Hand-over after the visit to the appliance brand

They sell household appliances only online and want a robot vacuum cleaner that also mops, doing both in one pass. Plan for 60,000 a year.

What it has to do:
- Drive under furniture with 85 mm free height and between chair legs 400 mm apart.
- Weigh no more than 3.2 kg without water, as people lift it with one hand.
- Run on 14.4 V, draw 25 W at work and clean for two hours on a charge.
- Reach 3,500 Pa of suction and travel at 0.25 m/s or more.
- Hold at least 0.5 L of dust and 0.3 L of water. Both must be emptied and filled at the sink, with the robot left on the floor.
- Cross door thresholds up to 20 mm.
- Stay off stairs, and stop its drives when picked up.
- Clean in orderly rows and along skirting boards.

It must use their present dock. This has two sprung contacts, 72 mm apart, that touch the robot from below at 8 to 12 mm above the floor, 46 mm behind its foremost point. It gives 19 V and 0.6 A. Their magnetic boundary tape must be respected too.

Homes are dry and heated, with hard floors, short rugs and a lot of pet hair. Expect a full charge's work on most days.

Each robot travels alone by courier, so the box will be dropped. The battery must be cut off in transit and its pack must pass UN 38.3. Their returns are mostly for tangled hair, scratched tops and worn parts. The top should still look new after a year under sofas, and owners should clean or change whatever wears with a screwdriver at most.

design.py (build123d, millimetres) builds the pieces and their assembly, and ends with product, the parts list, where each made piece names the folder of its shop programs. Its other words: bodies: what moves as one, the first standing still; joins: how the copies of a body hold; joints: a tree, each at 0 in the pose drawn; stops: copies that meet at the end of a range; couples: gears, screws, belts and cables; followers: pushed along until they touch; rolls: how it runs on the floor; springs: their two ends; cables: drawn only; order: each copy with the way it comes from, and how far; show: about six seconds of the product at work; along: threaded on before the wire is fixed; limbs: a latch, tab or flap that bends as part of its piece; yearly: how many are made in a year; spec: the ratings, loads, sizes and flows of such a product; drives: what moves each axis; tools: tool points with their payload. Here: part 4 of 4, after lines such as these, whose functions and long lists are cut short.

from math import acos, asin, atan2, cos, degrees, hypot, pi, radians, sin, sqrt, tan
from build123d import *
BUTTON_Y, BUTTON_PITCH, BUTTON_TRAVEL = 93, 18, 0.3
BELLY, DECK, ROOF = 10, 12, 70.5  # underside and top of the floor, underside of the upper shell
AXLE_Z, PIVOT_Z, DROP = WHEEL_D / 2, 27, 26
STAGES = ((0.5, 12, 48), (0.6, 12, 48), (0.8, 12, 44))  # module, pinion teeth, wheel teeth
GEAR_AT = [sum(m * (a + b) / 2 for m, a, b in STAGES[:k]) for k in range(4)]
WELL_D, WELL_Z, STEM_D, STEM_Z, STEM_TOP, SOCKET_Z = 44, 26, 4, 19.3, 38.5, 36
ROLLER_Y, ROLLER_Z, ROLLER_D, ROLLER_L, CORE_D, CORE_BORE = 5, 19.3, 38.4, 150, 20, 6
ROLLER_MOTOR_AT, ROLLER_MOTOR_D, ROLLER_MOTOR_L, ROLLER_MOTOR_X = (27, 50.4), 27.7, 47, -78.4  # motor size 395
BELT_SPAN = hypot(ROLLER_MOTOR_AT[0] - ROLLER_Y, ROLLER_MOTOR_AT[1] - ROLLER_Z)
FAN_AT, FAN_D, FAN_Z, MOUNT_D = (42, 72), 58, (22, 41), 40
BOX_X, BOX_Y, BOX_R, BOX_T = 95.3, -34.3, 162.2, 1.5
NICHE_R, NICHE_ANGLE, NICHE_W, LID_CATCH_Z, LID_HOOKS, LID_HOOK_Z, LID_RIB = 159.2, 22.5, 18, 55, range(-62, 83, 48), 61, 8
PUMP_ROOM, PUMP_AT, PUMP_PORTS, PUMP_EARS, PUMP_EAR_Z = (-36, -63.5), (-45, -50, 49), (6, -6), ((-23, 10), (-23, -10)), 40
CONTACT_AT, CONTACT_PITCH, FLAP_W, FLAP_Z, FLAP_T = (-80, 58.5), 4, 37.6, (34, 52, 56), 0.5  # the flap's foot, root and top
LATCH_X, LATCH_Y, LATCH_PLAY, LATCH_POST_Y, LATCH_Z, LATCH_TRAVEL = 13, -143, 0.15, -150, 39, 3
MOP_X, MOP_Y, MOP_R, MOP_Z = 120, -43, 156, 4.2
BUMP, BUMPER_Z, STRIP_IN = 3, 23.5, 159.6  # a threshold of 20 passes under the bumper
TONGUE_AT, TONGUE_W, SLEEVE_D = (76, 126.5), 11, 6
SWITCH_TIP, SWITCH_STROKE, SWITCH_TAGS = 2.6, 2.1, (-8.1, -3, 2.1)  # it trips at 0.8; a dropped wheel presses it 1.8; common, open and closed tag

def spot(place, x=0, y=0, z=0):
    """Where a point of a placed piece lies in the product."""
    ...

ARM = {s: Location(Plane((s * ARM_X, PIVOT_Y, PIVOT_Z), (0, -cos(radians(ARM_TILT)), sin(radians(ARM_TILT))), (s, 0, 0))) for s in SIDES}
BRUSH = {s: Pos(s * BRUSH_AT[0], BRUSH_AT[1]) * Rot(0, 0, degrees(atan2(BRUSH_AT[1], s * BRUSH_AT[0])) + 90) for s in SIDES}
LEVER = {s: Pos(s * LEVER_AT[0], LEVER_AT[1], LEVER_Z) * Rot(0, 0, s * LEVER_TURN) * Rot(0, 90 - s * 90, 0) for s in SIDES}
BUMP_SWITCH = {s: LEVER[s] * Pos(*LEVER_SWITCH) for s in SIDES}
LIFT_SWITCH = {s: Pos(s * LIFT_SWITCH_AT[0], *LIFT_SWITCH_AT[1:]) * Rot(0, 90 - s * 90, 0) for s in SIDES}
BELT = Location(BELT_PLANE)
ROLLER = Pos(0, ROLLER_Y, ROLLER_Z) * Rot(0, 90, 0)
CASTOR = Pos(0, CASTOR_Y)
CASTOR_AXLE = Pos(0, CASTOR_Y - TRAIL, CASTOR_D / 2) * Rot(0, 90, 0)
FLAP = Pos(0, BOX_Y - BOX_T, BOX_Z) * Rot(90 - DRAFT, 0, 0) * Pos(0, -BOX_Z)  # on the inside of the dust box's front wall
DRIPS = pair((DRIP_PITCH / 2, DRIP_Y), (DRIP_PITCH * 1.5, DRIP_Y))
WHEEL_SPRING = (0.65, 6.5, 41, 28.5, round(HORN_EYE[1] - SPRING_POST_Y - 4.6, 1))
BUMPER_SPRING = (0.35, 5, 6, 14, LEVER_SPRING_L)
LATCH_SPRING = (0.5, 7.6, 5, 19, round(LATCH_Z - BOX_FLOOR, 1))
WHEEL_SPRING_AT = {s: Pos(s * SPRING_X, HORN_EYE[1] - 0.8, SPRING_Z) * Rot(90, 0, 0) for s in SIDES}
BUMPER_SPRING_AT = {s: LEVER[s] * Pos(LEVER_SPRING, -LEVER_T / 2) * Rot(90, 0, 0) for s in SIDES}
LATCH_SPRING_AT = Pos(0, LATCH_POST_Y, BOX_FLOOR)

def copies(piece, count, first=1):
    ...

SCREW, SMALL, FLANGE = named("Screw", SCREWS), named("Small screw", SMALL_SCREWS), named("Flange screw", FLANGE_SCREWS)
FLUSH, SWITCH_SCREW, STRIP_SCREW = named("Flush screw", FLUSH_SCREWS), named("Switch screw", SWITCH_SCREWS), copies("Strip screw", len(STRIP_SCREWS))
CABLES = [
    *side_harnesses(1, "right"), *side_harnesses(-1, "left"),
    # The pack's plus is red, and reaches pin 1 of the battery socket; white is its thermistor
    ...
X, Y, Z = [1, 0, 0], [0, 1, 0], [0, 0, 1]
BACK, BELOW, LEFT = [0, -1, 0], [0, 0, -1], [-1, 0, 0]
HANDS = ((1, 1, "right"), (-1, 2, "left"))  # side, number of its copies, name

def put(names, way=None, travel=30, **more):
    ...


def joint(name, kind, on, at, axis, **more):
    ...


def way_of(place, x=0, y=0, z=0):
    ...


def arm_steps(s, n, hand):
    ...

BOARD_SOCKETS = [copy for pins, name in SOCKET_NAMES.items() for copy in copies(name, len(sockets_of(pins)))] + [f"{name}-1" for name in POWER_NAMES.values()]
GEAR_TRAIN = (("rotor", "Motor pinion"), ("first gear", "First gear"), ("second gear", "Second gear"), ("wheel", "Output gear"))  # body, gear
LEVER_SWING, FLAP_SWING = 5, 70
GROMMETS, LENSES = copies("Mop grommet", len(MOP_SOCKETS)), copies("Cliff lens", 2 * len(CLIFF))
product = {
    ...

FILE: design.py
    "joints": [
        # A hit on one side also yaws the bumper about the far sleeve; 0.6 degrees trip the near switch
        joint("bumper", "slide", "frame", (0, TONGUE_AT[1], BUMPER_Z - 1), BACK, range=[0, BUMP]),
        # The cap rests on both keys and rocks to press either one
        joint("button", "slide", "frame", (0, BUTTON_Y, ROOF), BELOW, range=[0, BUTTON_TRAVEL]),
        *(one for s, n, hand in HANDS for one in [
            joint(f"{hand} suspension", "hinge", "frame", spot(ARM[s]), X, range=[0, DROP], lifted=True),
            *(joint(f"{hand} {name}", "hinge", f"{hand} suspension", spot(ARM[s], u), LEFT) for (name, _), u in zip(GEAR_TRAIN, GEAR_AT)),
            joint(f"{hand} lift switch", "slide", "frame", spot(LIFT_SWITCH[s]), BACK, range=[0, SWITCH_STROKE]),
            joint(f"{hand} bumper arm", "hinge", "frame", spot(LEVER[s]), [0, 0, -s], range=[0, LEVER_SWING]),
            joint(f"{hand} bump switch", "slide", "frame", spot(BUMP_SWITCH[s]), way_of(BUMP_SWITCH[s], y=-1), range=[0, SWITCH_STROKE]),
            joint(f"{hand} brush", "hinge", "frame", spot(BRUSH[s], z=14), [0, 0, s])]),
        joint("castor", "hinge", "frame", spot(CASTOR, z=WELL_Z), Z), joint("castor roller", "hinge", "castor", spot(CASTOR_AXLE), LEFT),
        joint("roller", "hinge", "frame", spot(ROLLER), LEFT), joint("roller rotor", "hinge", "frame", spot(BELT, 0, BELT_SPAN, ROLLER_MOTOR_X), LEFT),
        joint("fan", "hinge", "frame", (*FAN_AT, FAN_Z[0]), BELOW),
        joint("container", "slide", "frame", (0, -90, DECK), BACK, range=[0, 135], comes_out=True, after={"latch": LATCH_TRAVEL}),
        joint("latch", "slide", "container", (0, LATCH_POST_Y, LATCH_Z), BELOW, range=[0, LATCH_TRAVEL]),
        joint("pump", "hinge", "container", PUMP_AT, X),
    ],
    "stops": [
        {"joint": "bumper", "at": 0, "between": ["Bumper strip-1", "Bumper sleeve-1"]}, {"joint": "bumper", "at": BUMP, "between": ["Bumper strip-1", "Bumper sleeve-1"]},
        {"joint": "bumper", "at": BUMP, "between": ["Bumper-1", "Upper shell-1"]},
        {"joint": "button", "at": BUTTON_TRAVEL, "between": ["Key plunger-1", "Key switch-1"]},
        *({"joint": f"{hand} suspension", "at": at, "between": [f"{hand.title()} wheel arm-1", f"{hand.title()} wheel housing-1"]} for s, n, hand in HANDS
          for at in (0, DROP)),
        {"joint": "latch", "at": 0, "between": ["Latch-1", FLANGE["latch"][0]]}, {"joint": "latch", "at": LATCH_TRAVEL, "between": ["Latch-1", "Dust box-1"]},
    ],
    "couples": [
        *({"follows": f"{hand} {follower}", "drive": f"{hand} {driver}", "ratio": -wheel / pinion_teeth, "between": [f"{a}-{n}", f"{b}-{n}"]} for s, n, hand in HANDS
          for (follower, a), (driver, b), (module, pinion_teeth, wheel) in [*zip(GEAR_TRAIN, GEAR_TRAIN[1:], STAGES)][::-1]),
        {"follows": "roller rotor", "drive": "roller", "between": ["Motor pulley-1", "Roller pulley-1"], "belt": "Belt-1"},
    ],
    "followers": [one for s, n, hand in HANDS for one in [
        {"joint": f"{hand} bumper arm", "between": [f"Bumper arm-{n}", "Bumper-1"], "toward": -1},
        {"joint": f"{hand} bump switch", "between": [f"Microswitch plunger-{n + 2}", f"Bumper arm-{n}"], "toward": -1},
        {"joint": f"{hand} lift switch", "between": [f"Microswitch plunger-{n}", f"{hand.title()} wheel arm-1"], "toward": -1}]],
    "limbs": [{"name": "flap", "of": "Inlet flap-1", "box": [[-FLAP_W, 0, -1], [FLAP_W, FLAP_Z[1], 1]], "at": spot(FLAP, 0, FLAP_Z[1], FLAP_T), "axis": LEFT, "range": [0, FLAP_SWING]}],
    "springs": [
        *({"copy": f"Wheel spring-{n}", "from": [f"{hand} suspension", spot(WHEEL_SPRING_AT[s])], "to": ["frame", spot(WHEEL_SPRING_AT[s], z=WHEEL_SPRING[4])]}
          for s, n, hand in HANDS),
        *({"copy": f"Bumper spring-{n}", "from": [f"{hand} bumper arm", spot(BUMPER_SPRING_AT[s])], "to": ["frame", spot(BUMPER_SPRING_AT[s], z=BUMPER_SPRING[4])]}
          for s, n, hand in HANDS),
        {"copy": "Latch spring-1", "from": ["container", spot(LATCH_SPRING_AT)], "to": ["latch", spot(LATCH_SPRING_AT, z=LATCH_SPRING[4])]},
    ],
    "rolls": {"along": Y, "wheels": [["right wheel", "Tyre-1"], ["left wheel", "Tyre-2"], ["castor roller", "Castor roller-1"]]},
    "drives": [
        *({"joint": f"{hand} wheel", "by": [f"Wheel motor-{n}", f"Wheel motor rotor-{n}"], "rated": 0.15, "peak": 0.7, "speed": 530} for s, n, hand in HANDS),
        *({"joint": f"{hand} brush", "by": [f"Side gearmotor-{n}", f"Side shaft-{n}"], "rated": 0.03, "peak": 0.12, "speed": 900} for s, n, hand in HANDS),
        {"joint": "roller", "by": ["Roller motor-1", "Roller motor shaft-1"], "rated": 0.036, "peak": 0.105, "speed": 7800},
        {"joint": "fan", "by": ["Blower-1", "Impeller-1"], "rated": 0.0036, "peak": 0.0054, "speed": 180000},
        {"joint": "pump", "by": ["Pump-1", "Pump rotor-1"], "rated": 0.02, "peak": 0.05, "speed": 360},
    ],
    "tools": [{"on": "Water tank-1", "at": [0, -92, 20], "payload_kg": 0.35}],
    # Rails
    #   VM, 14.4 V, 1.75 A in work, 4.8 A with every motor stalled: battery, 5 A fuse, main switch, on 5 A plugs and AWG 20. The 12 V motors are pulsed down from it.
    #     Off the dock the switch cuts everything; the button and the lift switches stop the drives through the controller.
    #   +3V3, 0.5 A: step-down converter from VM or DOCK, through a diode each, for controller, gyroscope, radio, encoders, sensors and speaker.
    #   DOCK, 19 V, 0.6 A: the two charging pads, one wire each, to a CN3704 charger, which holds 0.56 A and 16.8 V and reads the pack's thermistor by itself.
    #     A diode keeps the pack from feeding back.
    # Drivers and inputs
    #   Wheel motors: one DRV8871 bridge each, limited to 0.7 A, which also brakes; their Hall encoders share the six-way cables and show a stall.
    #   Roller: a DRV8870, limited to 1.65 A by a shunt that the controller reads, and a resettable fuse of 0.75 A; two-way cable.
    #   Side brushes, pump: one low-side transistor each, over a shunt that the controller reads; two-way cables.
    #     The left brush's leads are crossed at its motor, so that it turns against the right one and both sweep inward.
    #     The pump's runs through the bay's spring contacts, whose third pin senses the container by a link from the first.
    #   Fan: its own driver, on a four-way cable with PWM and speed output.
    #   Lift and bump switches: two wires each to pulled-up inputs; the lift switches open on lifting, so a loose plug stops the robot too.
    #     Their plugs are three-way, pinned like the tape sensor's with pin 1 empty, so that no brush or dock lead fits their sockets.
    #   Cliff sensors: four-way cables, pin to pin; one transistor pulses their lamps, and the reading in the dark is taken off.
    #   Tape sensor: three-way cable. Sensor strip: six-way cable. Speaker: two-way cable.
    "cables": CABLES,
    "order": [
        put("Chassis-1"), put(copies("Charging pad", 2), BELOW, 10),
        {"group": "castor roller", "steps": [put("Castor roller-1"), put("Castor axle-1", X, 25)]},
        {"group": "castor", "steps": [put("Castor fork-1"), put("Castor stem-1", BELOW, 36), put("@castor roller", BELOW, 20)]},
        put("@castor", BELOW, 35), put("Castor clip-1", LEFT, 10),
        put(copies("Cliff holder", 4), Z, 20), put(LENSES, Z, 15), put(copies("Cliff board", 4), Z, 20), put(copies("Cliff socket", 4), Z, 15), put(SMALL["cliff"], Z, 15),
        put(["Tape sensor-1", "Speaker-1"], Z, 20), put("Main switch-1", BELOW, 28), put("Battery plug-1", BELOW, 40),
        {"group": "roller deck", "steps": [
            put("Roller tray-1"), put(["Pulley bearing inner-1", "Pulley bearing outer-1"], LEFT, 20), put(["Roller motor-1", "Roller motor shaft-1"], X, 16),
            put(copies("Roller motor screw", 2), LEFT, 20),
            put("Roller pulley-1", LEFT, 20), put("Motor pulley-1", LEFT, 15), put("Belt-1", in_place="wound"), put("Belt cover-1", LEFT, 10), put(SMALL["belt"], LEFT, 12)]},
        put("@roller deck", Z, 75), put(FLUSH["tray"], BELOW, 15), put("Bay contacts-1", Z, 20),
        *(step for hand in HANDS for step in arm_steps(*hand)),
        put(SCREW["housings"], Z, 50), put(SWITCH_SCREW["lift"], Z, 20), put(copies("Wheel spring", 2), Z, 15), put(FLANGE["springs"], Z, 15),
        *(put([f"Side gearmotor-{n}", f"Side shaft-{n}"], Z, 60) for s, n, hand in HANDS), put(SCREW["side drives"], Z, 50),
        put("Blower mount-1", Z, 50), put(["Blower-1", "Impeller-1"], Z, 55), put("Blower seal-1", Z, 25), put("Air duct-1", Z, 30), put(SCREW["duct"], Z, 25),
        *(put([f"Microswitch-{n + 2}", f"Microswitch plunger-{n + 2}"], Z, 35) for s, n, hand in HANDS),
        put(SWITCH_SCREW["bump"], Z, 30), put(copies("Bumper arm", 2), Z, 35), put(FLANGE["arms"], Z, 30), put(copies("Bumper spring", 2), Z, 35),
        {"group": "main board", "steps": [put("Main board-1"), put(BOARD_SOCKETS, Z, 10), *(put([f"Key switch-{n}", f"Key plunger-{n}"], Z, 10) for n in (1, 2))]},
        put("@main board", Z, 20), put(SCREW["board"], Z, 15),
        {"group": "lid", "steps": [put("Box lid-1"), put(["Lid gasket-1", "Filler gasket-1"], BELOW, 16)]},
        {"group": "filter", "steps": [put("HEPA filter-1"), put("Filter gasket-1", Y, 8)]},
        {"group": "tank", "steps": [put("Water tank-1"), put("Outlet seal-1", Z, 20), put(GROMMETS, BELOW, 8)]},
        {"group": "container", "steps": [
            put("Dust box-1"), put("@tank", BELOW, 22), put("Port gasket-1", Y, 8), put("Box contacts-1", Y, 8), put("Vent membrane-1", Z, 40),
            put("Inlet flap-1", path=[[0, -4, 0], [0, 0, 35]]), put("Filler plug-1", Z, 12),
            put(copies("Hose", 2), Z, 40), put(["Pump-1", "Pump rotor-1"], Z, 35), put(SMALL["pump"], Z, 35), put("Latch spring-1", Z, 38), put("Latch-1", Z, 35),
            put(FLANGE["latch"], Z, 35),
            put("Mesh filter-1", Z, 40), put("@filter", Z, 40),
            put("@lid", turn={"at": [0, BOX_Y, LID_HOOK_Z - 1.8], "axis": LEFT, "angle": 10}, path=[[0, 1.2, 0], [0, 0, 20]])]},
        put("@container", BACK, 135),
        # The bezel is put through the glass first, and leads it to its place
        {"group": "glass", "steps": [put("Glass top-1"), put("Button bezel-1", Z, 12)]},
        {"group": "top", "steps": [put("Upper shell-1"), put("@glass", Z, 12), put("Button cap-1", BELOW, 15), put(FLANGE["cap"], BELOW, 12)]},
        put("@top", Z, 70), put(SCREW["shell"], BELOW, 62),
        {"group": "bumper", "steps": [put("Bumper-1"), put("Sensor window-1", Y, 25), put("Sensor strip-1", BACK, 25), put("Bumper strip-1", BELOW, 10),
                                      put(STRIP_SCREW, BELOW, 12)]},
        put("@bumper", Y, 170), put(copies("Bumper sleeve", 2), BELOW, 10), put(SCREW["sleeves"], BELOW, 15),
        {"group": "door", "steps": [put("Battery door-1"), put("Battery pad-1", Z, 8)]},
        put("Battery-1", BELOW, 50), put("@door", BELOW, 10), put(FLUSH["door"], BELOW, 15),
        {"group": "idle end", "steps": [put("Bearing holder-1"), put(["Idle bearing inner-1", "Idle bearing outer-1"], LEFT, 8)]},
        {"group": "roller", "steps": [
            put("Roller core-1"), put("Drive cap-1", LEFT, 12), put(copies("Roller blade", 2) + copies("Bristle strip", 2), X, 155), put("Idle cap-1", X, 12),
            put("Roller pin-1", X, 14),
            put("Felt washer-1", LEFT, 10), put("Felt washer-2", X, 10), put("@idle end", X, 10)]},
        put("@roller", path=[[5.2, 0, 0], [0, 0, -45]]),
        {"group": "guard", "steps": [put("Roller guard-1"), put("Guard lip-1", BELOW, 8)]}, put("@guard", BELOW, 22),
        *(step for s, n, hand in HANDS for step in [
            {"group": f"{hand} brush", "steps": [put(f"Bristles-{n}"), put(f"Brush hub-{n}", Z, 12)]}, put(f"@{hand} brush", BELOW, 12), put(SMALL[f"brush {s}"], BELOW, 12)]),
        {"group": "mop plate", "steps": [put("Mop plate-1"), put("Channel cover-1", Z, 8)]},
        put("@mop plate", BELOW, 10), put(["Hook tape-1", "Mop cloth-1"], BELOW, 8),
    ],
    "show": [
        {"move": {"button": BUTTON_TRAVEL}, "seconds": 0.2}, {"move": {"button": 0, "flap": FLAP_SWING}, "seconds": 0.2},
        {"move": {"roll": 350, "roller": 2160, "right brush": 1080, "left brush": 1080, "fan": 3600, "pump": 360}, "seconds": 2.5, "steady": True},
        {"move": {"bumper": BUMP}, "seconds": 0.2},
        {"move": {"bumper": 0, "castor": 180, "roll": 230, "roller": 2880, "right brush": 1440, "left brush": 1440, "fan": 5040, "pump": 540}, "seconds": 1.1},
        {"move": {"latch": LATCH_TRAVEL, "flap": 0}, "seconds": 0.3}, {"move": {"container": 100}, "seconds": 0.9}, {"move": {"container": 0}, "seconds": 0.7},
        {"move": {"latch": 0}, "seconds": 0.2},
    ],
    "spec": {"size": [330, 330, 75], "grams": 2750, "volts": 14.4, "watts": 25, "run_hours": 2, "flows": [
        {"of": "air", "bar": 0.035, "in": [0, ROLLER_Y - 10, 7], "out": [FAN_AT[0] - 20, FAN_AT[1] + 26, sum(FAN_Z) / 2], "open": {"flap": FLAP_SWING}, "bore": 6},
        {"of": "water", "bar": 0.05, "in": [0, -92, 20], "out": [*DRIPS[1], MOP_Z], "bore": 0.8}]},
}
